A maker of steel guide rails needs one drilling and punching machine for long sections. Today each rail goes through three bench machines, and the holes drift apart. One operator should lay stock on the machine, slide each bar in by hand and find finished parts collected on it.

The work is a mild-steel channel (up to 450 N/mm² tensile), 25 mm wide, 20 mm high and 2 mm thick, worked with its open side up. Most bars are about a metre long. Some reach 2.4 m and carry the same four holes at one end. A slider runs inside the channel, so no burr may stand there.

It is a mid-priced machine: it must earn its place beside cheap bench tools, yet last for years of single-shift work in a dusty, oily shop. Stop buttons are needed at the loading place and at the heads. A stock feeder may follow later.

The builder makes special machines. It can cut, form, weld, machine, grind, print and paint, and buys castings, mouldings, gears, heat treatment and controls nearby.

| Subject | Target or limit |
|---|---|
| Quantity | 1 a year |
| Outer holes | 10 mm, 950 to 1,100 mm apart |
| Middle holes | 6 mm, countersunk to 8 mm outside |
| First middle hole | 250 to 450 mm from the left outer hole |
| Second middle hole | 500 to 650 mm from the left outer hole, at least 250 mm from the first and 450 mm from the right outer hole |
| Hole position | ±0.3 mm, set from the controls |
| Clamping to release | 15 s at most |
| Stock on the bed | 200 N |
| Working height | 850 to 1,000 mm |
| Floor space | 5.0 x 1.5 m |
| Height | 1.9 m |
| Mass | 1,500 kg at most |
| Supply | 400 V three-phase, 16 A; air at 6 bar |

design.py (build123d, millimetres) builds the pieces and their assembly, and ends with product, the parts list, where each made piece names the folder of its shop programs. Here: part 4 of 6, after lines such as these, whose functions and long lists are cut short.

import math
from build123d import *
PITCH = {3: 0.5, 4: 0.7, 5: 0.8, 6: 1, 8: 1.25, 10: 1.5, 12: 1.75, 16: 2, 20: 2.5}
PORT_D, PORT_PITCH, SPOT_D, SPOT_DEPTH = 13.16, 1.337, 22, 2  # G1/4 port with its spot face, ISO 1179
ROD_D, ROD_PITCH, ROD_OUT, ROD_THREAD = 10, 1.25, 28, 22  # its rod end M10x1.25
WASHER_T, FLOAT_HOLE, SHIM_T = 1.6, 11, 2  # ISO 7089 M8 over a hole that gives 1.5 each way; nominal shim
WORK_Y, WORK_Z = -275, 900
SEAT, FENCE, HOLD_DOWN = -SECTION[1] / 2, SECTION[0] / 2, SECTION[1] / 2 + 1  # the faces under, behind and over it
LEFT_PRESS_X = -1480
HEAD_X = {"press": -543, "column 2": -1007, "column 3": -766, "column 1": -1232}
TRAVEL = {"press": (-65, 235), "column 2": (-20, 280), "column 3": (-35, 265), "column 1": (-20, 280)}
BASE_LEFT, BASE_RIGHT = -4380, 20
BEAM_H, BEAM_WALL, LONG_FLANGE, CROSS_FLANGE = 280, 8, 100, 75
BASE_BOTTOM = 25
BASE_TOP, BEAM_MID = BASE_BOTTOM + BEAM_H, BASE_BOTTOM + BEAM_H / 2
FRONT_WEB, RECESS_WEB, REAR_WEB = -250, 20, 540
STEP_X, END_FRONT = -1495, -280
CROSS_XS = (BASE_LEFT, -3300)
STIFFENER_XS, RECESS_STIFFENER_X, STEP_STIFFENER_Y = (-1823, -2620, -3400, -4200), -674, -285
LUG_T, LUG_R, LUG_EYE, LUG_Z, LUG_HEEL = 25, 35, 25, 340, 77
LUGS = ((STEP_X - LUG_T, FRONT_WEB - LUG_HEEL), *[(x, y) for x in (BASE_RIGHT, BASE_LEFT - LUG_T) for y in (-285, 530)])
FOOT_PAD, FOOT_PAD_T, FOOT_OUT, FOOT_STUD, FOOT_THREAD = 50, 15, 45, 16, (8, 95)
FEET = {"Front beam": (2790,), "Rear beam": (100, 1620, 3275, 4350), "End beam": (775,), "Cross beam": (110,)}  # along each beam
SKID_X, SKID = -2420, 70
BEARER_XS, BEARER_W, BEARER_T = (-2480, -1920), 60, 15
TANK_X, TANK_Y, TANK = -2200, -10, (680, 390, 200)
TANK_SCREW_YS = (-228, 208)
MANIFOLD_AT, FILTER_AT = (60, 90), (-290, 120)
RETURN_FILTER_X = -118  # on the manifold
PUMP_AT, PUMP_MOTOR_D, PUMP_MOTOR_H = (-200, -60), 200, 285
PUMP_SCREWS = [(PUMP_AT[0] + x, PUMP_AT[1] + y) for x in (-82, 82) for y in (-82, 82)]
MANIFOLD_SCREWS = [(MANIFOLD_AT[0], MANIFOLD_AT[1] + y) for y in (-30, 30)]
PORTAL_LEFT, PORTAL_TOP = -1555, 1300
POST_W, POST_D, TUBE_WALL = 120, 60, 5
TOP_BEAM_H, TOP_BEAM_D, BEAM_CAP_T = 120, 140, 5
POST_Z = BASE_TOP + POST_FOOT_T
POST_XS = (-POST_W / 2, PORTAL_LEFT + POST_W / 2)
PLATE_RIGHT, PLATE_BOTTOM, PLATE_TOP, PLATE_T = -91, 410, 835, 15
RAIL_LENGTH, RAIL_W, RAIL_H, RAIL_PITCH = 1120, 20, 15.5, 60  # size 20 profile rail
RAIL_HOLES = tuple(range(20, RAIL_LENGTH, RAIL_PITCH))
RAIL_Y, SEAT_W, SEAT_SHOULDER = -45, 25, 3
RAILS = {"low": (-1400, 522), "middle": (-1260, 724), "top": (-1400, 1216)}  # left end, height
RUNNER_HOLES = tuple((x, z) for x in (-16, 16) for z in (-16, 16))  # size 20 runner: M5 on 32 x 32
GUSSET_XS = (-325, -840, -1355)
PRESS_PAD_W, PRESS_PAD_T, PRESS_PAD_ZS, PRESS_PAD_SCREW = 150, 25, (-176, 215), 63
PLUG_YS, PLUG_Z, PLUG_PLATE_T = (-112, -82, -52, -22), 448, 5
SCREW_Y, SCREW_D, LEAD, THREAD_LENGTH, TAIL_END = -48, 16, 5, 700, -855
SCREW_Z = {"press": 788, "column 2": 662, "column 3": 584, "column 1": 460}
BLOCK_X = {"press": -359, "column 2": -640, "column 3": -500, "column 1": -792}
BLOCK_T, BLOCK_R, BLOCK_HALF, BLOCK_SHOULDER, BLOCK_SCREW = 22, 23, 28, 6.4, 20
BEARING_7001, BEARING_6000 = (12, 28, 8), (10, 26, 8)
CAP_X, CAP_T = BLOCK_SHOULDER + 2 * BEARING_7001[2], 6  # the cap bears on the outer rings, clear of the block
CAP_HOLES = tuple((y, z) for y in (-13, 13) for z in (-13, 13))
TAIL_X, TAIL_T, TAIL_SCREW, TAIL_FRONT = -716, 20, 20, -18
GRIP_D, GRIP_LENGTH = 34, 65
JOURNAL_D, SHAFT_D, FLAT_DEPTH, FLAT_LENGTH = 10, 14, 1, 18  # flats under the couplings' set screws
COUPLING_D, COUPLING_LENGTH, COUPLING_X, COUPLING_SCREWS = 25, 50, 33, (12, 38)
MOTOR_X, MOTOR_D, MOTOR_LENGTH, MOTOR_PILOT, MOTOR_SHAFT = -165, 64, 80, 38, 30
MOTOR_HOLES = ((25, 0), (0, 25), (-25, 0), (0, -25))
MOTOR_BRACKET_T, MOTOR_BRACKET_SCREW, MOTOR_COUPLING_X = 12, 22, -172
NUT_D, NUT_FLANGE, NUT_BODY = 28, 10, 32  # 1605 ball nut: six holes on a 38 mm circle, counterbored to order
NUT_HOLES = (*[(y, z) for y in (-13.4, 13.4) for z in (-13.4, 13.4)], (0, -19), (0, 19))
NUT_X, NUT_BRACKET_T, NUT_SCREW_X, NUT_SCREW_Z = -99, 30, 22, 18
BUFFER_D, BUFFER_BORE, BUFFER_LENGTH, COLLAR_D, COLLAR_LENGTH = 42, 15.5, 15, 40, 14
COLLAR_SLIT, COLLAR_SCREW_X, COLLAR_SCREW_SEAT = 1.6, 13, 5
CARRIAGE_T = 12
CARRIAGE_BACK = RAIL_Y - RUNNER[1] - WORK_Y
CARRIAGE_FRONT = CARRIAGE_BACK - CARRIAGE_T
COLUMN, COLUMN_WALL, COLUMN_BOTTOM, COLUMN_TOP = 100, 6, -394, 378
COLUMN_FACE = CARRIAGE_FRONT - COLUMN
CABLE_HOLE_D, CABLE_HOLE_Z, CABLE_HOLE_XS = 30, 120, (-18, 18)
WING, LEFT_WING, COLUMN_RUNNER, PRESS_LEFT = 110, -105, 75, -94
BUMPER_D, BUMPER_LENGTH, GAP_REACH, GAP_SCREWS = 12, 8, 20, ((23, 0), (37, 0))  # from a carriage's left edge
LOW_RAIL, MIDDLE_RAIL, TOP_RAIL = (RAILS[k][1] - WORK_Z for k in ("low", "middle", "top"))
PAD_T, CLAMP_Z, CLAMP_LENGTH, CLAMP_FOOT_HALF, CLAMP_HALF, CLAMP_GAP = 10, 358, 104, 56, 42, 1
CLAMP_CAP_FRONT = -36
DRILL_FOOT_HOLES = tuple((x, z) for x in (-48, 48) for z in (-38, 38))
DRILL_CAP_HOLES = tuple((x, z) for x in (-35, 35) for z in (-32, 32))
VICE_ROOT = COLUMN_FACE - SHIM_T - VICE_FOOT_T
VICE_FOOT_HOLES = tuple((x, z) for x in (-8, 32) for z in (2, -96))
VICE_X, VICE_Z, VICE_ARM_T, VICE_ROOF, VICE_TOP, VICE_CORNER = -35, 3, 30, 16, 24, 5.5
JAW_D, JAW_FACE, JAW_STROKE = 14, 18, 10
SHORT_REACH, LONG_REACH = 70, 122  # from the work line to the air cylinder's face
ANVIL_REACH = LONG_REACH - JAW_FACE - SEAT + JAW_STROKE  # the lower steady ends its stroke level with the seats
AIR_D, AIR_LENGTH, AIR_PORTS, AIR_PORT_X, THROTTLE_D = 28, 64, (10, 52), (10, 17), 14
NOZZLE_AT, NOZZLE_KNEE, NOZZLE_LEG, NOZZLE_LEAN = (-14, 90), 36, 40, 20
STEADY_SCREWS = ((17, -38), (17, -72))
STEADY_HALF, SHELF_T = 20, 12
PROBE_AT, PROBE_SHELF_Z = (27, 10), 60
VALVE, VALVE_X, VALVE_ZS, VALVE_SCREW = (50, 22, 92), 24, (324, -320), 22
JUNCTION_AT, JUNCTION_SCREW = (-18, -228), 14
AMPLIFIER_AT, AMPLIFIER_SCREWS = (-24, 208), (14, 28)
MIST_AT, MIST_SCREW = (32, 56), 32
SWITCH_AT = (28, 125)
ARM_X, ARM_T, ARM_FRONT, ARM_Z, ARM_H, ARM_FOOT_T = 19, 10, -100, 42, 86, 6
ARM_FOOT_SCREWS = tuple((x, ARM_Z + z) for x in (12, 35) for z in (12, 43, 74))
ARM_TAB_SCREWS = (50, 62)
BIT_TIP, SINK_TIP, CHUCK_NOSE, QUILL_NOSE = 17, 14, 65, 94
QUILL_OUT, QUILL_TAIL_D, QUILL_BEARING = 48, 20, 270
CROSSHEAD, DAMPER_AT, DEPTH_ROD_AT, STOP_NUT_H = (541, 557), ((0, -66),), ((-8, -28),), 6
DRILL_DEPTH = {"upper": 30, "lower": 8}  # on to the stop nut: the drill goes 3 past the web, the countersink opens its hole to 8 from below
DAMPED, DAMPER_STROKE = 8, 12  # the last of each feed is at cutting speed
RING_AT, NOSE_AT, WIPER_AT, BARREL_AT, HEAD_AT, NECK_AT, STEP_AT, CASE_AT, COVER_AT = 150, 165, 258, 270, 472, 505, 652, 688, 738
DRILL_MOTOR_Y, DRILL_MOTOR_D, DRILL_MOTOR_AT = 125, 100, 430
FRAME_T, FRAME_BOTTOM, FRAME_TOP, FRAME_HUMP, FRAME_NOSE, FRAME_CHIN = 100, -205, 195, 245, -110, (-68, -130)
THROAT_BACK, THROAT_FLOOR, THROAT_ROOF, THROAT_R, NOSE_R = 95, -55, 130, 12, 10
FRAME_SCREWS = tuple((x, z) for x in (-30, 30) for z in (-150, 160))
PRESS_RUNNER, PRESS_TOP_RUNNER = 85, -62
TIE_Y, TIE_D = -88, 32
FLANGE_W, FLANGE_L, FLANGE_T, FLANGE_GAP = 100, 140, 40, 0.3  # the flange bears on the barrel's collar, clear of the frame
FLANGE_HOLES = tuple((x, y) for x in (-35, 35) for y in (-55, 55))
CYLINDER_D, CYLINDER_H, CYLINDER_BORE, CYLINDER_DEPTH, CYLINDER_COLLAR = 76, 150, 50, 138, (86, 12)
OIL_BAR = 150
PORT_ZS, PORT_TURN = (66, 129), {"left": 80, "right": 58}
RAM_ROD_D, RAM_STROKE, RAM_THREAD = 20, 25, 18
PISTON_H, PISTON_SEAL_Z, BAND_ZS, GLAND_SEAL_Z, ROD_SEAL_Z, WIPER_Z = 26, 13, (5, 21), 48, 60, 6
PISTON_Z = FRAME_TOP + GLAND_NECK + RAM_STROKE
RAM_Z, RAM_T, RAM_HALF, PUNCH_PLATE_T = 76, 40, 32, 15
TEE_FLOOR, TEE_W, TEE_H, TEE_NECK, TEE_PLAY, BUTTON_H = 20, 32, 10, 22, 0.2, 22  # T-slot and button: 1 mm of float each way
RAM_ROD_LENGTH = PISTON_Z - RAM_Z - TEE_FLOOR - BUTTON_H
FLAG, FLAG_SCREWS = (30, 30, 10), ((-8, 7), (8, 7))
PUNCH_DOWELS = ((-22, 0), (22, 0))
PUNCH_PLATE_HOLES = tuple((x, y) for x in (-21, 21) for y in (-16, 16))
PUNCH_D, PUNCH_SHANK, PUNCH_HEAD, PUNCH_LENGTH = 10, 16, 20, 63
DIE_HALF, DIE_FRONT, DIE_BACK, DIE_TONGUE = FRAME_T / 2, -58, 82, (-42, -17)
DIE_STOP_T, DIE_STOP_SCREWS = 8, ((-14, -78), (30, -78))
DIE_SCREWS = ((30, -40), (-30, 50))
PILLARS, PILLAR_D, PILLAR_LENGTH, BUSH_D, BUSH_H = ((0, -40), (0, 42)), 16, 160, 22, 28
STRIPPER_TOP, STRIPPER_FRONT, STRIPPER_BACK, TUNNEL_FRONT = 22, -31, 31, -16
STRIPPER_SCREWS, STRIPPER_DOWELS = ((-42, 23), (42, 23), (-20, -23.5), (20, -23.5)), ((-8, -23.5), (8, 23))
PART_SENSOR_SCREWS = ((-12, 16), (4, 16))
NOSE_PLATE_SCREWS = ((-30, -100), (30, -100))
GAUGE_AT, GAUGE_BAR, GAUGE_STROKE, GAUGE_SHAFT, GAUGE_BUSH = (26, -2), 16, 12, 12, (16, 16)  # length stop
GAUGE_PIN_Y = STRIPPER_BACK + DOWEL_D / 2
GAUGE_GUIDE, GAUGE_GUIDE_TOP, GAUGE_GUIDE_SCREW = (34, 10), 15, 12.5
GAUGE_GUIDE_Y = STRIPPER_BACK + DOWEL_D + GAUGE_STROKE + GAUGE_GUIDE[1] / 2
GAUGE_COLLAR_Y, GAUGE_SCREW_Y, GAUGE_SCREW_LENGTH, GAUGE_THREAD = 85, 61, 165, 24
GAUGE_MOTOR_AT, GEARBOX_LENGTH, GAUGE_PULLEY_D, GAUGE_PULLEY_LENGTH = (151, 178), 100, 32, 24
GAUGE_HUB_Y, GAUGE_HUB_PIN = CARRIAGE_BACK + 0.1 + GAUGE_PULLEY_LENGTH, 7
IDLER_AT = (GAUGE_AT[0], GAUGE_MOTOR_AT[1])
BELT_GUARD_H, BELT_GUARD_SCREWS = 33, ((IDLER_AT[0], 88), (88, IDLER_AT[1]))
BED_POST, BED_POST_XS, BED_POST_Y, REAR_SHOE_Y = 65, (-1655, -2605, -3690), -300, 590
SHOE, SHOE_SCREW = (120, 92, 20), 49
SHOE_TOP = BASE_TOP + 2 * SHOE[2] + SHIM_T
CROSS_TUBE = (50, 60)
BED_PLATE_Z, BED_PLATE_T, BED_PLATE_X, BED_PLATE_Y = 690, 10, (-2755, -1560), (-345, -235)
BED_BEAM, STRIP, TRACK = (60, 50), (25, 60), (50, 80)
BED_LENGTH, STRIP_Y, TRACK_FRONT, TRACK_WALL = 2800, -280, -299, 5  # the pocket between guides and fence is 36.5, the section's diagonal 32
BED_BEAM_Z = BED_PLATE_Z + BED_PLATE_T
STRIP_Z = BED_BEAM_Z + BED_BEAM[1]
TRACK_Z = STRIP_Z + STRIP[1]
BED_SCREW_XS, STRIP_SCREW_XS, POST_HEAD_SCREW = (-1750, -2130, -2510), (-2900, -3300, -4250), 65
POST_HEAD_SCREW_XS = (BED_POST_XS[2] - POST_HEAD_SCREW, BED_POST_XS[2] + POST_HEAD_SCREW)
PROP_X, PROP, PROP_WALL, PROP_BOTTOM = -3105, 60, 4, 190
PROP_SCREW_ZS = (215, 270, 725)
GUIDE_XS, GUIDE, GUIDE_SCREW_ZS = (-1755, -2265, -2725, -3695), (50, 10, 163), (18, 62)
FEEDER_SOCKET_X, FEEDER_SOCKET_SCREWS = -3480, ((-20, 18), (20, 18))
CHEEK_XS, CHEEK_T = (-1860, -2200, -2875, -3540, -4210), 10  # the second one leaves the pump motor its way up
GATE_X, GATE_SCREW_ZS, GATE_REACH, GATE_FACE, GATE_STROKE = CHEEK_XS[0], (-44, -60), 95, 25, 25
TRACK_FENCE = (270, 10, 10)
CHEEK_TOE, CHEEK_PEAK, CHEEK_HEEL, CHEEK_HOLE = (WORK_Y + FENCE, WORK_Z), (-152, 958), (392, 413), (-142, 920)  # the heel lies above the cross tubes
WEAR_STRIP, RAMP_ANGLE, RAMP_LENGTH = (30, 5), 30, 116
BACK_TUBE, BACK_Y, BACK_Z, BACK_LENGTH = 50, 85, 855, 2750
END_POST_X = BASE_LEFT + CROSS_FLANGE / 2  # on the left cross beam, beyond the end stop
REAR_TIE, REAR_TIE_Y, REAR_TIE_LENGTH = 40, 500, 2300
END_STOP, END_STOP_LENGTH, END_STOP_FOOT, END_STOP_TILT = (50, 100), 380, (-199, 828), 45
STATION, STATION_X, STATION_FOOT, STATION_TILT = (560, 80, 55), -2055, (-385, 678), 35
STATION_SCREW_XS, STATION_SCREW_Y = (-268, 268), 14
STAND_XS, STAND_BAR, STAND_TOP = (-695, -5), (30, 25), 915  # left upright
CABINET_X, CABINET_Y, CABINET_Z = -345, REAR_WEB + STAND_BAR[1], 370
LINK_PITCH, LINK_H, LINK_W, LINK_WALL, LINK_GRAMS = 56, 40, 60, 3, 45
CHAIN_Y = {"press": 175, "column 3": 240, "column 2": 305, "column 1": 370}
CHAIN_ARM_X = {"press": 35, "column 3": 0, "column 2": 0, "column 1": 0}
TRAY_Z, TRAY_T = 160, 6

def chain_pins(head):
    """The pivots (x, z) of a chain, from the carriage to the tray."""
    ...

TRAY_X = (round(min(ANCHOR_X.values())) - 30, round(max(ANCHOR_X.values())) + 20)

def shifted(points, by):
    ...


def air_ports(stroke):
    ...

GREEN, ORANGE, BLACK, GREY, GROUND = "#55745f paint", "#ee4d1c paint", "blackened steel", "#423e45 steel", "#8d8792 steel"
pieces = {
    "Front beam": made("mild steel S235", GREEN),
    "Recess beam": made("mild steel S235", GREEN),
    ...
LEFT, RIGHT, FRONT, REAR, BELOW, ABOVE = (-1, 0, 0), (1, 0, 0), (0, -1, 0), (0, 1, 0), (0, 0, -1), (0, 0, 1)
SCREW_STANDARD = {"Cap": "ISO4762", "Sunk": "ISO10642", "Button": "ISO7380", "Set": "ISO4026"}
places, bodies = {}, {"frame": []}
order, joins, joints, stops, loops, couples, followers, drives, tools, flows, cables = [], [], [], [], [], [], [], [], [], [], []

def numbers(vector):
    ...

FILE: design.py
def aim(point, way, x_dir=None):
    """The place of a piece whose z axis points that way. Its y axis stays to the rear where it can."""
    x_dir = x_dir or (RIGHT if way[1] else Vector(REAR).cross(Vector(way)))
    return Plane(point, x_dir, way).location


class Bench:
    """Puts copies in place, step by step; places and ways are given in its own frame."""

    def __init__(self, steps, at=Location(), body="frame", name=None):
        self.steps, self.at, self.body, self.name = steps, at, body, name

    def within(self, at=Location(), body=None):
        return Bench(self.steps, self.at * at, body or self.body)

    def aside(self, name, at=Location(), body=None):
        return Bench([], self.at * at, body or self.body, name)

    def point(self, *point):
        return numbers((self.at * Pos(*point)).position)

    def way(self, way):
        return numbers((self.at * Pos(*way)).position - self.at.position)

    def copy(self, piece, place=Location(), body=None):
        places.setdefault(piece, []).append(self.at * place)
        name = f"{piece}-{len(places[piece])}"
        bodies.setdefault(body or self.body, []).append(name)
        return name

    def step(self, names, way, travel):
        self.steps.append({"put": list(names), "from": self.way(way), "travel": travel} if self.steps else {"put": list(names)})

    def by_way_of(self, *moves):
        """Leads the last step's way on outward."""
        last = self.steps[-1]
        last["path"] = [numbers(Vector(last.pop("from")) * last.pop("travel")), *map(self.way, moves)]

    def put(self, piece, place=Location(), way=ABOVE, travel=60, body=None, **held):
        """One copy in one step; weld=, press= or clamp= name what it is joined to."""
        name = self.copy(piece, place, body)
        self.step([name], way, travel)
        joins.extend([name, other, how] for how, others in held.items() for other in others)
        return name

    def mount(self, group, way, travel):
        self.steps.append({"group": group.name, "steps": group.steps})
        self.step(["@" + group.name], way, travel)

    def screws(self, m, length, points, way, kind="Cap", body=None, room=2):
        piece = f"{kind} screw M{m}x{length}"
        pieces[piece] = {"bought": f"{SCREW_STANDARD[kind]} M{m}x{length}", "finish": BLACK}
        names = [self.copy(piece, aim(point, way), body) for point in points]
        self.step(names, way, length + room)
        return names

    def joint(self, name, kind, on, at, axis, span=None):
        joints.append({"name": name, "type": kind, "on": on, "moves": name, "at": self.point(*at), "axis": self.way(axis), **({"range": list(span)} if span else {})})


def stop(joint, at, *between):
    stops.append({"joint": joint, "at": at, "between": list(between)})


def drive(joint, by, rated, peak, speed):
    drives.append({"joint": joint, "by": list(by), "rated": rated, "peak": peak, "speed": speed})

def weld_portal(base):
    """Welded and stress-relieved on its own; then, lying on its back, it has all rail seats, block pads and press pads milled in one set-up."""
    b = base.aside("portal weldment")
    beam_axis = Pos(0, TOP_BEAM_D / 2, PORTAL_TOP - TOP_BEAM_H / 2)
    beam = b.put("Top beam", beam_axis * Pos(X=PORTAL_LEFT))
    posts = [b.put(piece, Pos(x, POST_D / 2, POST_Z), BELOW, weld=[beam]) for piece, x in zip(("Right post", "Left post"), POST_XS)]
    feet = [b.put("Post foot", Pos(x, 5, BASE_TOP), BELOW, weld=[post]) for x, post in zip(POST_XS, posts)]
    b.put("Beam cap", beam_axis, RIGHT, weld=[beam])
    b.put("Beam cap", beam_axis * Pos(X=PORTAL_LEFT - BEAM_CAP_T), LEFT, weld=[beam])
    plate = b.put("Backplate", Pos(Z=PLATE_BOTTOM), FRONT, weld=posts)
    for rail in ("low", "middle"):
        b.put("Rail seat", Pos(RAILS[rail][0], RAIL_Y, RAILS[rail][1]), FRONT, weld=[plate])
    for head, z in SCREW_Z.items():
        for x in (BLOCK_T / 2, TAIL_X + TAIL_T / 2):
            b.put("Block pad", Pos(BLOCK_X[head] + x, -PLATE_T, z), FRONT, weld=[plate])
    seat = b.put("Top rail seat", Pos(RAILS["top"][0], RAIL_Y, RAILS["top"][1]), FRONT, weld=[beam])
    for x in GUSSET_XS:
        b.put("Seat gusset", Pos(x, 0, RAILS["top"][1] + SEAT_W / 2), FRONT, weld=[beam, seat])
    for piece, z, carrier in zip(("Lower press pad", "Upper press pad"), PRESS_PAD_ZS, (plate, posts[1])):
        b.put(piece, Pos(LEFT_PRESS_X, WORK_Y + CARRIAGE_BACK, WORK_Z + z), FRONT, weld=[carrier])
    b.put("Plug plate", Pos(Z=PLUG_Z), RIGHT, weld=posts[:1])
    base.mount(b, ABOVE, 60)
    return feet


def weld_frame(shop):
    """Base and cabinet stand are one MIG weldment. The machined portal is set true on it and welded at its two feet; then all is painted."""
    b = shop.aside("welded frame")
    to_front, to_rear, to_left = Rot(Z=-90), Rot(Z=90), Rot(Z=180)
    rear = b.put("Rear beam", Pos(BASE_RIGHT, REAR_WEB, BEAM_MID) * to_rear)
    step = b.put("Step beam", Pos(STEP_X, FRONT_WEB - LONG_FLANGE, BEAM_MID), weld=[rear])
    end = b.put("End beam", Pos(BASE_RIGHT, REAR_WEB, BEAM_MID) * to_left, weld=[rear])
    crosses = [b.put("Cross beam", Pos(x, FRONT_WEB, BEAM_MID), weld=[rear]) for x in CROSS_XS]
    web = RECESS_WEB - BEAM_WALL / 2
    fillers = [b.put("Cross stiffener", Pos(STEP_X, web, BEAM_MID), RIGHT, 90, weld=[step]),
               b.put("Cross stiffener", Pos(BASE_RIGHT, web, BEAM_MID) * to_left, LEFT, 90, weld=[end])]
    b.put("Cross stiffener", Pos(STEP_X, STEP_STIFFENER_Y, BEAM_MID), RIGHT, 90, weld=[step])
    recess = b.put("Recess beam", Pos(STEP_X + CROSS_FLANGE, RECESS_WEB, BEAM_MID) * to_front, ABOVE, 300, weld=[step, end, *fillers])
    lugs = [b.put("Lifting lug", Pos(x, y, LUG_Z), ABOVE, 300, weld=[beam]) for (x, y), beam in zip(LUGS, (step, end, end, crosses[0], crosses[0]))]
    front = b.put("Front beam", Pos(BASE_LEFT, FRONT_WEB, BEAM_MID) * to_front, FRONT, 150, weld=[lugs[0], *crosses])
    for x in STIFFENER_XS:
        b.put("Stiffener", Pos(x, FRONT_WEB, BEAM_MID) * to_front, FRONT, 110, weld=[front])
    for x in (*STIFFENER_XS, RECESS_STIFFENER_X):
        b.put("Stiffener", Pos(x, REAR_WEB, BEAM_MID) * to_rear, REAR, 110, weld=[rear])
    b.put("Stiffener", Pos(RECESS_STIFFENER_X, RECESS_WEB, BEAM_MID) * to_front, FRONT, 110, weld=[recess])
    for beam, y in ((front, FRONT_WEB - FOOT_OUT), (rear, REAR_WEB + FOOT_OUT)):
        b.put("Skid pad", Pos(SKID_X, y, BASE_BOTTOM), BELOW, weld=[beam])
    floor = [(f"{beam}-{k}", at * Pos(FOOT_OUT, y, -BEAM_MID)) for beam, ys in FEET.items() for k, at in enumerate(places[beam], 1) for y in ys]
    out_of_channel = (LONG_FLANGE, 0, 0), (0, 0, BEAM_H)
    for beam, spot in floor:
        foot = b.within(spot)
        foot.put("Foot pad", Pos(Z=BASE_BOTTOM + BEAM_WALL), weld=[beam])
        foot.by_way_of(*out_of_channel)
    for x in BEARER_XS:
        b.put("Tank bearer", Pos(x, 0, BASE_BOTTOM), BELOW, weld=[front, rear])
    b.put("Chain tray", Pos(TRAY_X[0], 0, TRAY_Z), ABOVE, 170, weld=[recess, rear])
    for x in BED_POST_XS:
        b.put("Post pad", Pos(x, BED_POST_Y, BASE_TOP), weld=[front])
    for x in BED_POST_XS + CHEEK_XS:
        b.put("Post pad", Pos(x, REAR_SHOE_Y, BASE_TOP), weld=[rear])
    b.put("Post pad", Pos(END_POST_X, BACK_Y, BASE_TOP) * Rot(Z=90), weld=crosses[:1])

    joins.extend([foot, beam, "weld"] for foot, cross in zip(weld_portal(b), (end, step)) for beam in (recess, cross))

    uprights = [b.put("Stand upright", Pos(x, CABINET_Y, CABINET_Z), weld=[rear]) for x in STAND_XS]
    inner, outer = STAND_XS[0] + STAND_BAR[0] / 2, STAND_XS[1] + STAND_BAR[0] / 2
    b.put("Stand bottom rail", Pos(inner, CABINET_Y, BASE_TOP), REAR, weld=uprights)
    b.put("Stand top rail", Pos(inner, CABINET_Y, STAND_TOP), REAR, weld=uprights)
    b.put("Stand strip", Pos(outer - STAND_BAR[0], CABINET_Y, CABINET_Z), REAR, weld=uprights[1:])
    b.put("Stand ear", Pos(outer, CABINET_Y, STAND_TOP), REAR, weld=uprights[1:])
    b.step([b.copy("Levelling foot", spot) for _, spot in floor], BELOW, 90)
    for _, spot in floor:
        foot = b.within(spot)
        foot.put("Foot nut", Pos(Z=BASE_BOTTOM + BEAM_WALL + FOOT_PAD_T), travel=65)
        foot.by_way_of(*out_of_channel)
    shop.mount(b, ABOVE, 50)


def fit_power_pack(shop):
    b = shop.within(Pos(TANK_X, TANK_Y, BASE_BOTTOM + BEARER_T))
    lid = TANK[2] + 8
    motor, rotor = b.copy("Pump motor", Pos(*PUMP_AT, lid)), b.copy("Pump rotor", Pos(*PUMP_AT, lid), "pump")
    b.put("Oil tank", travel=350)
    shop.screws(8, 20, [(x, y, BASE_BOTTOM + BEARER_T + 6) for x in BEARER_XS for y in TANK_SCREW_YS], ABOVE)
    b.step([motor, rotor], ABOVE, 260)
    b.screws(8, 25, [(x, y, lid + 14) for x, y in PUMP_SCREWS], ABOVE)
    b.put("Valve manifold", Pos(*MANIFOLD_AT, lid))
    b.screws(8, 60, [(x, y, lid + 50) for x, y in MANIFOLD_SCREWS], ABOVE)
    b.put("Oil filter", Pos(*FILTER_AT, lid))
    b.put("Return filter", Pos(MANIFOLD_AT[0] + RETURN_FILTER_X, MANIFOLD_AT[1], lid + 50))
    b.joint("pump", "hinge", "frame", (*PUMP_AT, lid), ABOVE)
    drive("pump", (motor, rotor), 14.6, 32, 8640)


def fit_rails(shop):
    for x, z in RAILS.values():
        shop.put("Profile rail", Pos(x, RAIL_Y, z), FRONT)
        shop.screws(5, 16, [(x + hole, RAIL_Y - 7, z) for hole in RAIL_HOLES], FRONT)
    for head in sorted(HEAD_X, key=HEAD_X.get):
        for x, rail in runners(head):
            start, z = RAILS[rail]
            inward = x > 0 and head in ("column 1", "column 2")  # keeps the grease nipple away from the next carriage
            shop.put("Runner block", Pos(HEAD_X[head] + x, RAIL_Y, z) * Rot(Y=180 * inward), RIGHT, start + RAIL_LENGTH + 50 - HEAD_X[head] - x, head)


def runners(head):
    if head == "press":
        return (-PRESS_RUNNER, "middle"), (PRESS_RUNNER, "middle"), (PRESS_TOP_RUNNER, "top")
    return (-COLUMN_RUNNER, "low"), (COLUMN_RUNNER, "low"), (-COLUMN_RUNNER, "top")


def fit_screw_drive(shop, head):
    """Motor, coupling, shaft, coupling, ball screw, nut: 1.3 Nm on a 5 mm lead at 85% pushes 1390 N."""
    turning, (back, forth) = f"{head} screw", TRAVEL[head]
    b = shop.aside(f"{head} drive", Pos(BLOCK_X[head], SCREW_Y, SCREW_Z[head]))
    nut_x, motor_x = HEAD_X[head] + NUT_X - BLOCK_X[head], MOTOR_X - BLOCK_X[head]

    def along(x, way=RIGHT):
        return aim((x, 0, 0), way)

    def thread_on(piece, x, way, **held):
        return b.put(piece, along(x), way, 70 - x if way == RIGHT else x - TAIL_END + 70, turning, **held)

    def collar(x, way):
        thread_on("Stop collar", x, way, clamp=[screw])
        b.within(along(x), turning).screws(5, 16, [(COLLAR_SCREW_X, COLLAR_SCREW_SEAT, COLLAR_LENGTH / 2)], REAR)

    def bearing(kind, x, way, travel):
        rings = b.copy(f"{kind} inner ring", along(x), turning), b.copy(f"{kind} outer ring", along(x))
        b.step(rings, way, travel)
        return rings

    screw, nut = b.copy("Ball screw", along(0), turning), b.copy("Ball nut", Pos(X=nut_x), head)
    b.step([screw, nut], FRONT, 0)
    b.put("Nut bracket", Pos(X=nut_x), RIGHT, 70 - nut_x, head)
    b.screws(5, 12, [(nut_x - 4.5, y, z) for y, z in NUT_HOLES], LEFT, body=head)
    near, far, home = nut_x - NUT_FLANGE + back - BUFFER_LENGTH, nut_x + NUT_BODY + forth, -BUFFER_LENGTH - 1
    stop(head, back, nut, thread_on("Buffer", near, LEFT, press=[screw]))
    collar(near - COLLAR_LENGTH, LEFT)
    stop(head, forth, nut, thread_on("Buffer", far, RIGHT, press=[screw]))
    if far < home:
        collar(far + BUFFER_LENGTH, RIGHT)
    if head in ("column 1", "column 2"):
        thread_on("Buffer", home, RIGHT, press=[screw])

    b.put("Bearing block", way=RIGHT, travel=70)
    for k in range(2):
        bearing("Thrust", BLOCK_SHOULDER + k * BEARING_7001[2], RIGHT, 60)
    thread_on("Lock nut", CAP_X, RIGHT)
    b.put("Bearing cap", Pos(X=CAP_X), RIGHT)
    b.screws(4, 12, [(CAP_X + CAP_T, y, z) for y, z in CAP_HOLES], RIGHT)
    b.put("Tail block", Pos(X=TAIL_X), LEFT, 180)
    inner, _ = bearing("Tail", -THREAD_LENGTH - BEARING_6000[2], LEFT, 180)
    joins.append([inner, screw, "press"])
    thread_on("Setting grip", TAIL_END, LEFT)
    b.screws(6, 12, [(TAIL_END + GRIP_LENGTH - 15, JOURNAL_D / 2 + 12, 0)], REAR, "Set", turning)

    outer_x = MOTOR_COUPLING_X - BLOCK_X[head]
    thread_on("Coupling", COUPLING_X, RIGHT)
    b.put(f"{head.capitalize()} drive shaft", along(COUPLING_X + COUPLING_LENGTH / 2), RIGHT, body=turning)
    b.put("Coupling", along(outer_x, LEFT), RIGHT, body=turning)
    m = b.aside(f"{head} motor", Pos(X=motor_x))
    m.put("Motor bracket")
    case, rotor = m.copy("Stepper case", along(0)), m.copy("Stepper rotor", along(0), turning)
    m.step([case, rotor, m.copy("Stepper band", along(0)), m.copy("Encoder", along(MOTOR_LENGTH))], RIGHT, 50)
    m.screws(4, 20, [(-MOTOR_BRACKET_T, y, z) for y, z in MOTOR_HOLES], LEFT)
    b.mount(m, RIGHT, 50)
    seats = zip(COUPLING_SCREWS, (JOURNAL_D, SHAFT_D))
    b.screws(5, 5, [(x, d / 2 - FLAT_DEPTH + 5, 0) for s, d in seats for x in (COUPLING_X + s, outer_x - s)], REAR, "Set", turning)

    shop.mount(b, FRONT, 120)
    b = shop.within(b.at)
    b.screws(6, 30, [(BLOCK_T / 2, -SCREW_Y, side * BLOCK_SCREW) for side in (-1, 1)], REAR)
    b.screws(6, 25, [(motor_x - MOTOR_BRACKET_T / 2, -SCREW_Y, side * MOTOR_BRACKET_SCREW) for side in (-1, 1)], REAR)
    b.screws(5, 60, [(TAIL_X + TAIL_T / 2, TAIL_FRONT, side * TAIL_SCREW) for side in (-1, 1)], FRONT)
    shop.joint(head, "slide", "frame", (HEAD_X[head], RAIL_Y - RAIL_H / 2, RAILS[runners(head)[0][1]][1]), RIGHT, TRAVEL[head])
    # The carriages share their rails: the controller moves the others to their far ends before one runs its whole way.
    joints[-1]["after"] = {other: TRAVEL[other][x > HEAD_X[head]] for other, x in HEAD_X.items() if other != head}
    b.joint(turning, "hinge", "frame", (BLOCK_T / 2, 0, 0), RIGHT)
    couples.append({"follows": turning, "drive": head, "ratio": -360 / LEAD, "between": [screw, nut], "unit": True})
    drive(head, (case, rotor), 900, 1390, 80)


def fit_air_cylinder(b, name, at, way, reach, tool=None, ports=RIGHT):
    """A 25 mm cylinder at 6 bar presses its jaw on the work with 290 N."""
    c = b.within(aim(Vector(at) + Vector(way) * reach, way, ports))
    kind, stroke = ("Gate", GATE_STROKE) if name == "gate" else ("Air", JAW_STROKE)
    case, piston = c.copy(f"{kind} cylinder"), c.copy(f"{kind} piston", body=name)
    throttles = [c.copy("Throttle", aim((AIR_PORT_X[1], 0, z), RIGHT)) for z in air_ports(stroke)]
    if tool:
        unit = c.aside(f"{name} cylinder")
        unit.step([case, piston], ABOVE, 0)
        unit.put(tool, Pos(Z=-ROD_OUT), BELOW, ROD_THREAD + 2, name)
        c.mount(unit, ABOVE, reach - JAW_FACE + 5)
    else:
        c.step([case, piston], ABOVE, ROD_OUT + ROD_THREAD + 5)
    c.step(throttles, RIGHT, 8)
    c.joint(name, "slide", b.body, (0, 0, 0), BELOW, (0, stroke))
    stop(name, 0, piston, case)
    stop(name, stroke, piston, case)
    drive(name, (case, piston), 260, 290, 50)


def fit_drill(column, side, number):
    """0.37 kW at 2800 rpm through the belt gives 1.85 Nm at 1870 rpm; 6 bar on the piston feeds with 990 N, the lower units' 1.7 bar with 280 N.

    The quill runs forward fast until the damper's rod meets its plate, then at 3 mm/s (0.1 mm a turn) until the crosshead meets the stop nut.
    """
    b, head, depth = column.within(Rot(Y=180 * (side == "lower"))), column.body, DRILL_DEPTH[side]
    tool, tip = ("bit", BIT_TIP) if side == "upper" else ("countersink", SINK_TIP)
    feed, spindle, pulley, motor, damper = (f"{side} drill {number} {what}" for what in ("feed", "spindle", "pulley", "motor", "damper"))
    clamp = b.put("Drill clamp", Pos(Z=CLAMP_Z), FRONT)
    b.screws(8, 25, [(x, COLUMN_FACE - PAD_T - 16, CLAMP_Z + z) for x, z in DRILL_FOOT_HOLES], FRONT)
    fixed = ("barrel", "wiper collar", "nose tube", "nose ring", "housing", "belt cover", "switch cover", "motor", "belt", "depth rod", "stop nut")
    moving = {"quill": feed, "crosshead": feed, "damper": feed, "damper rod": damper, "spindle": spindle, tool: spindle, "spline shaft": pulley, "rotor": motor}
    beside, set_back = Pos(Y=DRILL_MOTOR_Y), Pos(Z=depth - DAMPED)
    at = {"motor": beside, "rotor": beside, "damper": set_back, "damper rod": set_back, "stop nut": Pos(Z=CROSSHEAD[0] - depth)}
    unit = {piece: b.copy(f"Drill {piece}", at.get(piece, Location()), moving.get(piece)) for piece in (*fixed, *moving)}
    small = [b.copy("Drill silencer", Pos(-24, y, NECK_AT)) for y in (-8, 14)]
    small += [b.copy("Drill bearing", Pos(Z=z), body) for z, body in ((QUILL_NOSE, feed), (QUILL_NOSE + 10, feed), (QUILL_BEARING, feed), (CASE_AT + 8, head))]
    b.steps.append({"put": [*unit.values(), *small], "path": [b.way((0, -32, 0)), b.way((0, 0, 450))]})
    cap = b.put("Drill clamp cap", Pos(Z=CLAMP_Z), FRONT)
    b.screws(6, 50, [(x, CLAMP_CAP_FRONT, CLAMP_Z + z) for x, z in DRILL_CAP_HOLES], FRONT)
    joins.extend([[unit["barrel"], clamp, "clamp"], [unit["barrel"], cap, "clamp"]])
    b.joint(feed, "slide", head, (0, 0, BARREL_AT), BELOW, (-QUILL_OUT, depth))
    b.joint(damper, "slide", feed, (*DAMPER_AT[0], CROSSHEAD[0]), ABOVE, (0, DAMPER_STROKE))
    b.joint(spindle, "hinge", feed, (0, 0, QUILL_NOSE), BELOW)
    b.joint(pulley, "hinge", head, (0, 0, CASE_AT), BELOW)
    b.joint(motor, "hinge", head, (0, DRILL_MOTOR_Y, CASE_AT), BELOW)
    stop(feed, -QUILL_OUT, unit["quill"], unit["housing"])
    stop(feed, depth, unit["crosshead"], unit["stop nut"])
    for end in (0, DAMPER_STROKE):
        stop(damper, end, unit["damper rod"], unit["damper"])
    followers.append({"joint": damper, "between": [unit["damper rod"], unit["housing"]], "toward": -1})
    couples.append({"follows": pulley, "drive": spindle, "ratio": 1, "between": [unit["spline shaft"], unit["spindle"]], "unit": True})
    couples.append({"follows": motor, "drive": pulley, "between": [unit["rotor"], unit["spline shaft"]], "belt": unit["belt"]})
    drive(feed, (unit["barrel"], unit["quill"]), *((900, 990) if side == "upper" else (250, 280)), 100)
    drive(spindle, (unit["motor"], unit["rotor"]), 1.8, 3.6, 11200)
    tools.append({"on": unit[tool], "at": b.point(0, 0, tip), "payload_kg": 0})


def fit_chain_arm(b, head, carrier):
    top = chain_pins(head)[0][1] - LINK_H / 2 - LINK_WALL
    b.put(f"{head.capitalize()} chain arm", Pos(CHAIN_ARM_X[head], CHAIN_Y[head] - WORK_Y, top - WORK_Z), REAR, weld=[carrier])


def fit_bumper(b, edge, z):
    """A stalled drive squeezes the bumper by 2 of its 8 mm."""
    b.put("Carriage bumper", aim((edge, CARRIAGE_BACK - CARRIAGE_T / 2, z), LEFT), LEFT, 12)
    b.put("Gap switch", Pos(edge, CARRIAGE_FRONT, z), FRONT, 12)
    b.screws(4, 12, [(edge + x, CARRIAGE_FRONT - 3, z) for x, _ in GAP_SCREWS], FRONT)


def hang_carriage(shop, group):
    """Screws a carriage to its three runners and its nut bracket."""
    head = group.body
    shop.mount(group, FRONT, 520)
    b = shop.within(group.at, head)
    for at, rail in runners(head):
        b.screws(5, 18, [(at + x, CARRIAGE_FRONT, RAILS[rail][1] - WORK_Z + z) for x, z in RUNNER_HOLES], FRONT)
        if head != "press":
            b.by_way_of((math.copysign(5, at), 0, 0), (0, -400, 0))
    b.screws(6, 20, [(NUT_X + NUT_SCREW_X, CARRIAGE_FRONT, SCREW_Z[head] - WORK_Z + side * NUT_SCREW_Z) for side in (-1, 1)], FRONT)
    return b


def fit_column(shop, head):
    """Foot plate and head plate are faced in one set-up after welding, and then the drill pads, with the column lying on those faces."""
    w = shop.aside(f"{head} weldment", Pos(HEAD_X[head], WORK_Y, WORK_Z), head)
    number = int(head[-1])
    post = w.put(("Drill column", "Mist column", "Steady column")[number - 1], Pos(Y=COLUMN_FACE + COLUMN / 2))
    w.put("Low foot plate" if number == 1 else "Foot plate", Pos(0, CARRIAGE_BACK, LOW_RAIL), REAR, weld=[post])
    w.put("Long head plate" if number == 3 else "Head plate", Pos(0, CARRIAGE_BACK, TOP_RAIL), REAR, weld=[post])
    fit_chain_arm(w, head, post)
    if number == 3:
        w.put("Probe shelf", Pos(Z=PROBE_SHELF_Z), FRONT, weld=[post])
        w.put("Steady shelf", Pos(Z=LONG_REACH), FRONT, weld=[post])
    else:
        for side in (-1, 1):
            w.put("Drill pad", Pos(0, COLUMN_FACE, side * CLAMP_Z), FRONT, weld=[post])
    w.step([w.copy("Grommet", aim((x, CARRIAGE_FRONT - COLUMN_WALL, CABLE_HOLE_Z), REAR)) for x in CABLE_HOLE_XS], REAR, 12)
    for z, way in ((COLUMN_TOP, ABOVE), (COLUMN_BOTTOM, BELOW)):
        w.put("Mouth grommet", aim((0, COLUMN_FACE + COLUMN / 2, z), way), way, 12, press=[post])
    if number > 1:
        fit_bumper(w, LEFT_WING, LOW_RAIL)
    b = hang_carriage(shop, w)

    vice = b.aside(f"vice {number} weldment")
    foot = vice.put("Vice foot", Pos(Y=COLUMN_FACE - SHIM_T))
    arm = vice.put("Vice arm", Pos(X=VICE_X), FRONT, weld=[foot])
    if number == 3:
        vice.put("Steady rib", Pos(X=STEADY_SCREWS[0][0]), FRONT, weld=[foot])
    b.put("Vice shim", Pos(Y=COLUMN_FACE), FRONT)
    b.mount(vice, FRONT, 60)
    b.screws(6, 20, [(x, VICE_ROOT, z) for x, z in VICE_FOOT_HOLES], FRONT)
    tools.append({"on": arm, "at": b.point(VICE_X, 0, SEAT), "payload_kg": 20})

    def on_face(piece, at, screws, grip, length, turn=0):
        b.put(piece, Pos(at[0], COLUMN_FACE, at[1]) * Rot(Y=turn), FRONT)
        b.screws(4, length, [(x, COLUMN_FACE - grip, z) for x, z in shifted(screws, at)], FRONT)

    if number == 3:
        b.put("Steady block", way=RIGHT, travel=80)
        b.screws(8, 55, [(x, -STEADY_HALF, z) for x, z in STEADY_SCREWS], FRONT, "Sunk")
        for z in VALVE_ZS:
            on_face("Solenoid valve", (VALVE_X, z), [(0, -VALVE_SCREW), (0, VALVE_SCREW)], 14, 20, 0 if z > 0 else 180)
        on_face("Junction box", JUNCTION_AT, [(-JUNCTION_SCREW, 0), (JUNCTION_SCREW, 0)], 14, 20)
        blower = b.within(Pos(NOZZLE_AT[0], 0, NOZZLE_AT[1]))
        blower.step([blower.copy("Air nozzle"), blower.copy("Air nozzle tip", Pos(Y=NOZZLE_KNEE) * Rot(X=-NOZZLE_LEAN) * Pos(Z=-NOZZLE_LEG))], FRONT, 60)
        fit_air_cylinder(b, "upper steady", (0, 0, 0), ABOVE, LONG_REACH, ports=LEFT)
        b.put("Steady pad", Pos(Z=LONG_REACH - ROD_OUT), BELOW, ROD_THREAD + 2, "upper steady")
        b.put("Part probe", Pos(*PROBE_AT, PROBE_SHELF_Z + SHELF_T), ABOVE, 100)
        on_face("Probe amplifier", AMPLIFIER_AT, [(x, 0) for x in AMPLIFIER_SCREWS], 4, 12)
        fit_air_cylinder(b, "lower steady", (0, 0, 0), BELOW, ANVIL_REACH, "Long jaw", LEFT)
    else:
        for side in DRILL_DEPTH:
            fit_drill(b, side, number)
    b.put("Short jaw", Pos(X=VICE_X), LEFT, VICE_ARM_T, f"vice {number}")
    fit_air_cylinder(b, f"vice {number}", (VICE_X, 0, VICE_Z), FRONT, SHORT_REACH)
    if number == 1:
        bracket = b.aside("sensor arm weldment")
        bracket.put("Sensor arm", Pos(X=ARM_X), FRONT, weld=[bracket.put("Sensor arm foot", Pos(Y=COLUMN_FACE))])
        b.mount(bracket, RIGHT, 60)
        b.screws(5, 12, [(x, COLUMN_FACE - ARM_FOOT_T, z) for x, z in ARM_FOOT_SCREWS], FRONT)
        b.put("Fibre sensor", Pos(ARM_X, ARM_FRONT, 0), FRONT)
        b.screws(4, 12, [(ARM_X + ARM_T / 2, ARM_FRONT - 3, z) for z in ARM_TAB_SCREWS], FRONT)
    if number == 2:
        mist = b.within(Pos(MIST_AT[0], COLUMN_FACE, MIST_AT[1]))
        mist.step([*[mist.copy(f"Mist {piece}") for piece in ("valve", "coil", "nozzle")], mist.copy("Mist tip", Pos(0, -150, -12))], RIGHT, 50)
        mist.screws(4, 12, [(0, -4, -MIST_SCREW), (0, -4, MIST_SCREW)], FRONT)
        on_face("Pressure switch", SWITCH_AT, [(0, -12), (0, 12)], 14, 20)


def fit_die_set(press, side, ram):
    """Built on the bench, it slides on to the ram's button from the right: punch and die are changed with the cylinder left shut."""
    b = press.aside(f"{side} die set")
    bolster = b.put("Die block")
    b.put("Die", Pos(Z=SEAT), press=[bolster])
    for x, y in PILLARS:
        b.put("Guide pillar", Pos(x, y, THROAT_FLOOR + 3), press=[bolster])
    for x, y in STRIPPER_DOWELS:
        b.put("Stripper dowel", Pos(x, y, SEAT - 15), press=[bolster])
    stripper = b.put("Stripper", travel=140)
    b.screws(6, 45, [(x, y, STRIPPER_TOP) for x, y in STRIPPER_SCREWS], ABOVE)
    b.put("Ram switch", Pos(X=DIE_HALF), RIGHT)
    b.screws(4, 16, [(DIE_HALF + 10, y, z) for y, z in PART_SENSOR_SCREWS], RIGHT)
    if side == "right":
        gauge = b.within(Pos(GAUGE_AT[0], 0, GAUGE_AT[1]), "gauge")
        bar = gauge.put("Gauge bar", way=REAR, travel=90)
        pin = gauge.put("Gauge stop pin", Pos(0, GAUGE_PIN_Y, -5), press=[bar])
        g = b.within(Pos(GAUGE_AT[0], GAUGE_GUIDE_Y, 0))
        stop("gauge", 0, pin, stripper)
        stop("gauge", GAUGE_STROKE, pin, g.put("Gauge guide"))
        g.screws(4, 35, [(x, 0, GAUGE_GUIDE_TOP) for x in (-GAUGE_GUIDE_SCREW, GAUGE_GUIDE_SCREW)], ABOVE)  # class 12.9
        g.put("Gauge switch", Pos(Z=GAUGE_GUIDE_TOP))
        g.screws(4, 12, [(0, 0, GAUGE_GUIDE_TOP + 5)], ABOVE)
    top = b.aside(f"{side} punch holder", Pos(Z=RAM_Z), ram)
    holder = top.put("Ram block")
    for x, y in PILLARS:
        top.put("Guide bush", Pos(x, y, 0), BELOW, press=[holder])
    for x, y in PUNCH_DOWELS:
        top.put("Punch dowel", Pos(x, y, -12), BELOW, press=[holder])
    punch = top.put("Punch", way=BELOW)
    top.put("Punch plate", way=BELOW, travel=80)
    top.screws(6, 25, [(x, y, -PUNCH_PLATE_T) for x, y in PUNCH_PLATE_HOLES], BELOW)
    top.put("Ram flag", Pos(X=RAM_HALF), RIGHT)
    top.screws(4, 40, [(RAM_HALF + FLAG[0], y, z) for y, z in FLAG_SCREWS], RIGHT)
    b.mount(top, ABOVE, 110)
    press.put("Die stop", Pos(X=-DIE_HALF), LEFT)
    press.screws(6, 20, [(-DIE_HALF - DIE_STOP_T, y, z) for y, z in DIE_STOP_SCREWS], LEFT)
    press.mount(b, RIGHT, 130)
    press.screws(12, 170, [(x, y, FRAME_BOTTOM) for x, y in DIE_SCREWS], BELOW)
    tools.append({"on": punch, "at": top.point(0, 0, -PUNCH_LENGTH), "payload_kg": 0})


def fit_ram_cylinder(press, side, ram):
    """150 bar on the 50 mm piston gives 29 kN, which the frame and its tie pillar take."""
    g = press.aside(f"{side} gland", Pos(Z=FRAME_TOP))
    gland = g.put("Gland")
    g.put("Gland seal", Pos(Z=GLAND_SEAL_Z))
    g.put("Rod seal", Pos(Z=ROD_SEAL_Z))
    g.put("Rod wiper", Pos(Z=WIPER_Z), BELOW)
    press.mount(g, ABOVE, 60)
    p = press.aside(f"{side} piston", Pos(Z=PISTON_Z), ram)
    piston = p.put("Piston")
    p.put("Piston seal", Pos(Z=PISTON_SEAL_Z))
    p.steps.extend({"put": [p.copy("Guide band", Pos(Z=z))], "in_place": "wound"} for z in BAND_ZS)
    p.put("Ram rod", Pos(Z=-RAM_ROD_LENGTH), BELOW)
    press.mount(p, ABOVE, 220)
    press.put("Ram button", Pos(Z=RAM_Z + TEE_FLOOR), BELOW, 25, ram)
    barrel_at = Pos(Z=FRAME_TOP) * Rot(Z=PORT_TURN[side])
    barrel = press.put("Cylinder barrel", barrel_at, travel=160)
    press.put("Cylinder flange", Pos(Z=FRAME_TOP + FLANGE_GAP), travel=170)
    press.screws(10, 60, [(x, y, FRAME_TOP + FLANGE_GAP + FLANGE_T) for x, y in FLANGE_HOLES], ABOVE)
    for z in PORT_ZS:
        port = press.within(barrel_at * aim((CYLINDER_D / 2, 0, z), RIGHT))
        port.put("Port seal", Pos(Z=-SPOT_DEPTH), travel=15)
        port.put("Hose end", travel=15)
        flows.append({"of": "oil", "bar": OIL_BAR, "in": port.point(0, 0, 80), "out": port.point(0, 0, (CYLINDER_BORE - CYLINDER_D) / 2 - 3), "bore": 5})
    press.joint(ram, "slide", press.body, (0, 0, PISTON_Z), BELOW, (0, RAM_STROKE))
    stop(ram, 0, piston, barrel)
    stop(ram, RAM_STROKE, piston, gland)
    drive(ram, (barrel, piston), 27000, 29000, 45)


def fit_gauge_drive(press):
    """The geared stepper turns an M10 screw by two belts, and so runs the length stop into the work's path and out of it.

    The press's own axis places the stop along x. The work is pushed against it and clamped, the stop is drawn back, and the press goes on to its hole.
    """
    b = press.within(aim((GAUGE_AT[0], 0, GAUGE_AT[1]), REAR), "gauge screw")
    collar = b.put("Gauge collar", Pos(Z=GAUGE_COLLAR_Y), RIGHT)
    screw = b.put("Gauge screw", Pos(Z=GAUGE_SCREW_Y), ABOVE, 160)
    driven = b.put("Gauge pulley", Pos(Z=GAUGE_HUB_Y) * Rot(X=180))
    for hub, y in ((collar, GAUGE_COLLAR_Y + 5), (driven, GAUGE_HUB_Y - GAUGE_HUB_PIN)):  # each takes the 1.8 kN of a stall one way
        b.put("Spring pin", aim((0, 0, y), RIGHT), RIGHT, 30, press=[hub, screw])
    m = press.within(aim((GAUGE_MOTOR_AT[0], CARRIAGE_FRONT, GAUGE_MOTOR_AT[1]), FRONT))
    case, shaft, end = m.copy("Gauge motor"), m.copy("Gauge motor shaft", body="gauge motor"), GEARBOX_LENGTH + MOTOR_LENGTH
    m.step([case, shaft, m.copy("Gauge motor end", Pos(Z=end)), m.copy("Gauge encoder", Pos(Z=end + 16))], ABOVE, 60)
    m.screws(4, 20, [(x, y, -CARRIAGE_T) for x, y in MOTOR_HOLES], BELOW)
    p = press.within(aim((GAUGE_MOTOR_AT[0], CARRIAGE_BACK + 0.1, GAUGE_MOTOR_AT[1]), REAR), "gauge motor")
    driver = p.put("Gauge pulley")
    p.screws(5, 6, [(0, -GAUGE_SHAFT / 2 - 6, GAUGE_HUB_PIN)], FRONT, "Set")
    i = press.within(aim((IDLER_AT[0], CARRIAGE_BACK, IDLER_AT[1]), REAR))
    idler = i.copy("Idler wheel", body="gauge idler")
    i.step([i.copy("Idler stud"), idler], ABOVE, 30)
    lower, upper = i.copy("Lower gauge belt", Pos(Z=0.1)), p.copy("Upper gauge belt", Rot(Z=90), "press")
    # Each endless belt is laid round the idler and slid on together with its pulley
    press.steps.extend({"put": [band], "in_place": "wound"} for band in (lower, upper))
    press.put("Belt guard", Pos(Y=CARRIAGE_BACK), REAR)
    press.screws(4, 40, [(x, CARRIAGE_BACK + BELT_GUARD_H, z) for x, z in BELT_GUARD_SCREWS], REAR)
    b.joint("gauge", "slide", "press", (0, 0, STRIPPER_BACK), ABOVE, (0, GAUGE_STROKE))
    b.joint("gauge screw", "hinge", "press", (0, 0, THROAT_BACK), BELOW)
    i.joint("gauge idler", "hinge", "press", (0, 0, 0), BELOW)
    p.joint("gauge motor", "hinge", "press", (0, 0, 0), BELOW, (0, 360 * GAUGE_STROKE / PITCH[10]))
    couples.append({"follows": "gauge", "drive": "gauge screw", "ratio": PITCH[10] / 360, "between": ["Gauge bar-1", screw]})
    couples.append({"follows": "gauge screw", "drive": "gauge idler", "between": [driven, idler], "belt": lower})
    couples.append({"follows": "gauge idler", "drive": "gauge motor", "between": [idler, driver], "belt": upper})
    drive("gauge motor", (case, shaft), 1.2, 1.8, 1800)  # its drive is set to half the motor's current

def fit_press(shop, side):
    moving, ram = side == "right", f"{side} ram"
    b = shop.aside(f"{side} press", Pos(HEAD_X["press"] if moving else LEFT_PRESS_X, WORK_Y, WORK_Z), "press" if moving else "frame")
    frame = b.put("Press frame")
    if moving:
        b.put("Gauge bush", aim((GAUGE_AT[0], THROAT_BACK, GAUGE_AT[1]), REAR), FRONT, 30, press=[frame])
        b.put("Gauge bush", aim((GAUGE_AT[0], CARRIAGE_FRONT, GAUGE_AT[1]), FRONT), REAR, 30, press=[frame])
    b.put("Tie pillar", Pos(0, TIE_Y, THROAT_FLOOR), FRONT)
    b.screws(12, 90, [(0, TIE_Y, FRAME_TOP)], ABOVE, "Sunk")
    b.screws(12, 100, [(0, TIE_Y, FRAME_CHIN[1])], BELOW)
    fit_ram_cylinder(b, side, ram)
    fit_die_set(b, side, ram)
    if moving:
        w = b.aside("press carriage weldment")
        fit_chain_arm(w, "press", w.put("Press carriage", Pos(Y=CARRIAGE_BACK)))
        b.mount(w, REAR, 60)
    else:
        b.put("Fixed press plate", Pos(Y=CARRIAGE_BACK), REAR)
        b.put("Slug chute", Pos(Z=FRAME_BOTTOM), BELOW, 30)
    b.screws(10, 30, [(x, CARRIAGE_BACK, z) for x, z in FRAME_SCREWS], REAR, "Sunk")
    b.put("Nose plate", Pos(Y=(FRAME_NOSE - LONG_REACH) / 2) * Rot(Z=0 if moving else 180), FRONT)
    b.screws(8, 25, [(x, -LONG_REACH, z) for x, z in NOSE_PLATE_SCREWS], FRONT)
    fit_air_cylinder(b, f"{side} vice", (VICE_X if moving else -VICE_X, 0, 0), FRONT, LONG_REACH, "Long jaw", BELOW)
    if moving:
        fit_gauge_drive(b)
        fit_bumper(b, PRESS_LEFT, TOP_RAIL)
        hang_carriage(shop, b)
    else:
        shop.mount(b, FRONT, 200)
        shop.within(b.at).screws(10, 30, [(x, CARRIAGE_FRONT, z) for x in (-PRESS_PAD_SCREW, PRESS_PAD_SCREW) for z in PRESS_PAD_ZS], FRONT)


def slope(start, end):
    return math.degrees(math.atan2(end[1] - start[1], end[0] - start[0]))


def fit_bed(shop):
    shoe_z, b = SHOE_TOP - SHOE[2], shop.aside("bed frame")
    plate = b.put("Bed plate", Pos(BED_PLATE_X[0], STRIP_Y, BED_PLATE_Z))
    for x in STATION_SCREW_XS:
        b.put("Station bracket", Pos(STATION_X + x, *STATION_FOOT), FRONT, weld=[plate])

    def trestle_places(x):
        return Pos(x, BED_POST_Y, SHOE_TOP), Pos(x, BED_POST_Y + BED_POST / 2, SHOE_TOP + CROSS_TUBE[1] / 2), Pos(x, BACK_Y, SHOE_TOP + CROSS_TUBE[1])

    def shoes(x, post, cross):
        b.put("Post shoe", Pos(x, BED_POST_Y, shoe_z), BELOW, weld=[post])
        b.put("Post shoe", Pos(x, REAR_SHOE_Y, shoe_z), BELOW, weld=[cross])

    for x in BED_POST_XS[:2]:
        post_at, cross_at, _ = trestle_places(x)
        post = b.put("Bed post", post_at, BELOW, weld=[plate])
        cross = b.put("Cross tube", cross_at, REAR, weld=[post])
        shoes(x, post, cross)
    *_, back_at = trestle_places(BED_POST_XS[0])  # finished parts slide down between this post and the end stop
    bar = b.put("Back bar", Pos(BASE_LEFT, BACK_Y, BACK_Z + BACK_TUBE / 2), weld=[b.put("Back post", back_at, weld=["Cross tube-1"])])
    b.put("Back strip", Pos(BASE_LEFT, BACK_Y, BACK_Z + BACK_TUBE), weld=[bar])
    end_post = b.put("End back post", Pos(END_POST_X, BACK_Y, SHOE_TOP), BELOW, weld=[bar])
    b.put("Post shoe", Pos(END_POST_X, BACK_Y, shoe_z) * Rot(Z=90), BELOW, weld=[end_post])
    tie = b.put("Rear tie", Pos(BED_POST_XS[0] + CROSS_TUBE[0] - REAR_TIE_LENGTH, REAR_TIE_Y, SHOE_TOP - (REAR_TIE - 10) / 2), BELOW,
                weld=["Cross tube-1", "Cross tube-2"])
    post_at, cross_at, _ = trestle_places(BED_POST_XS[2])
    cross = b.put("Cross tube", cross_at, weld=[tie])
    post = b.put("Bed post", post_at, FRONT, weld=[cross])
    shoes(BED_POST_XS[2], post, cross)
    b.put("Post head", Pos(BED_POST_XS[2], STRIP_Y, BED_PLATE_Z), weld=[post])

    m = shop.aside("magazine")  # stainless strips and tie are welded on with 309L filler and masked for painting
    track = m.put("Track", Pos(BASE_LEFT, TRACK_FRONT + TRACK[0] / 2, TRACK_Z + TRACK[1] / 2))
    m.put("Guide strip", Pos(BASE_LEFT, STRIP_Y, STRIP_Z), BELOW, weld=[track])
    cheeks = [m.put("Magazine cheek", Pos(x, 0, SHOE_TOP), REAR, weld=[track]) for x in CHEEK_XS]
    for x, cheek in zip(CHEEK_XS, cheeks):
        peak = Pos(x + (CHEEK_T - WEAR_STRIP[0]) / 2, *CHEEK_PEAK)
        m.put("Slope strip", peak * Rot(X=slope(CHEEK_PEAK, CHEEK_HEEL)), weld=[cheek])
        m.put("Ramp strip", peak * Rot(X=RAMP_ANGLE), weld=[cheek])
        m.put("Post shoe", Pos(x, REAR_SHOE_Y, shoe_z), BELOW, weld=[cheek])
    for side in (-1, 1):
        m.put("Track fence", Pos(GATE_X + side * (CHEEK_T + TRACK_FENCE[0]) / 2, WORK_Y + FENCE, WORK_Z + SEAT), FRONT, weld=[track])
    stop_at = Pos(CHEEK_XS[-1] + (CHEEK_T + END_STOP[0]) / 2, *END_STOP_FOOT) * Rot(X=-END_STOP_TILT)
    m.put("End stop cap", stop_at * Pos(Z=END_STOP_LENGTH), weld=[m.put("End stop", stop_at, RIGHT, weld=cheeks[-1:])])

    def bolt(length, points, way):
        shop.step([shop.copy("Washer", aim(point, way)) for point in points], way, 10)
        shop.screws(8, length, [Vector(point) + Vector(way) * WASHER_T for point in points], way)

    pads = [*[(x, BED_POST_Y) for x in BED_POST_XS], *[(x, REAR_SHOE_Y) for x in BED_POST_XS + CHEEK_XS]]
    shims = [shop.copy("Shoe shim", Pos(x, y, shoe_z)) for x, y in pads]
    shop.step([*shims, shop.copy("Shoe shim", Pos(END_POST_X, BACK_Y, shoe_z) * Rot(Z=90))], ABOVE, 10)
    shop.mount(b, ABOVE, 700)
    bolt(35, [(x + s, y, SHOE_TOP) for x in BED_POST_XS for s in (-SHOE_SCREW, SHOE_SCREW) for y in (BED_POST_Y, REAR_SHOE_Y)], ABOVE)
    bolt(35, [(END_POST_X, BACK_Y + s, SHOE_TOP) for s in (-SHOE_SCREW, SHOE_SCREW)], ABOVE)
    shop.put("Bed beam", Pos(BASE_LEFT, FRONT_WEB, BED_BEAM_Z))
    shop.mount(m, (0, -0.81, 0.58), 1100)
    bolt(35, [(x + s, REAR_SHOE_Y, SHOE_TOP) for x in CHEEK_XS for s in (-SHOE_SCREW, SHOE_SCREW)], ABOVE)
    shop.screws(8, 80, [(x, STRIP_Y, BED_PLATE_Z) for x in BED_SCREW_XS + POST_HEAD_SCREW_XS], BELOW)
    shop.screws(8, 70, [(x, STRIP_Y, BED_BEAM_Z) for x in STRIP_SCREW_XS], BELOW)
    shop.put("Prop post", Pos(PROP_X, FRONT_WEB, PROP_BOTTOM), REAR)
    shop.screws(8, 12, [(PROP_X, FRONT_WEB + PROP_WALL, z) for z in PROP_SCREW_ZS[:2]], REAR)
    bolt(20, [(PROP_X, FRONT_WEB + PROP_WALL, PROP_SCREW_ZS[2])], REAR)
    shop.step([shop.copy("Stock guide", Pos(x, TRACK_FRONT, TRACK_Z)) for x in GUIDE_XS], FRONT, 60)
    shop.screws(5, 16, [(x, TRACK_FRONT - GUIDE[1], TRACK_Z + z) for x in GUIDE_XS for z in GUIDE_SCREW_ZS], FRONT)
    shop.put("Feeder socket", Pos(FEEDER_SOCKET_X, TRACK_FRONT, TRACK_Z), FRONT)
    shop.screws(5, 16, [(FEEDER_SOCKET_X + x, TRACK_FRONT - 10, TRACK_Z + z) for x, z in FEEDER_SOCKET_SCREWS], FRONT)
    shop.put("Gate block", Pos(GATE_X, WORK_Y, WORK_Z), FRONT)
    shop.screws(5, 16, [(GATE_X, TRACK_FRONT - 10, WORK_Z + z) for z in GATE_SCREW_ZS], FRONT)
    fit_air_cylinder(shop, "gate", (GATE_X, WORK_Y, WORK_Z), FRONT, GATE_REACH, "Gate jaw")


STATION_PLACE = Pos(STATION_X, *STATION_FOOT) * Rot(X=STATION_TILT)
BUTTONS = ("Black button", "Black button", "Blue button", "Blue button", "Red button", "Black button", "Amber lamp", "Blanking plug", "Blanking plug",
           "Blanking plug", "Station stop button", "Blanking plug", "Green button", "Red button", "Amber lamp")
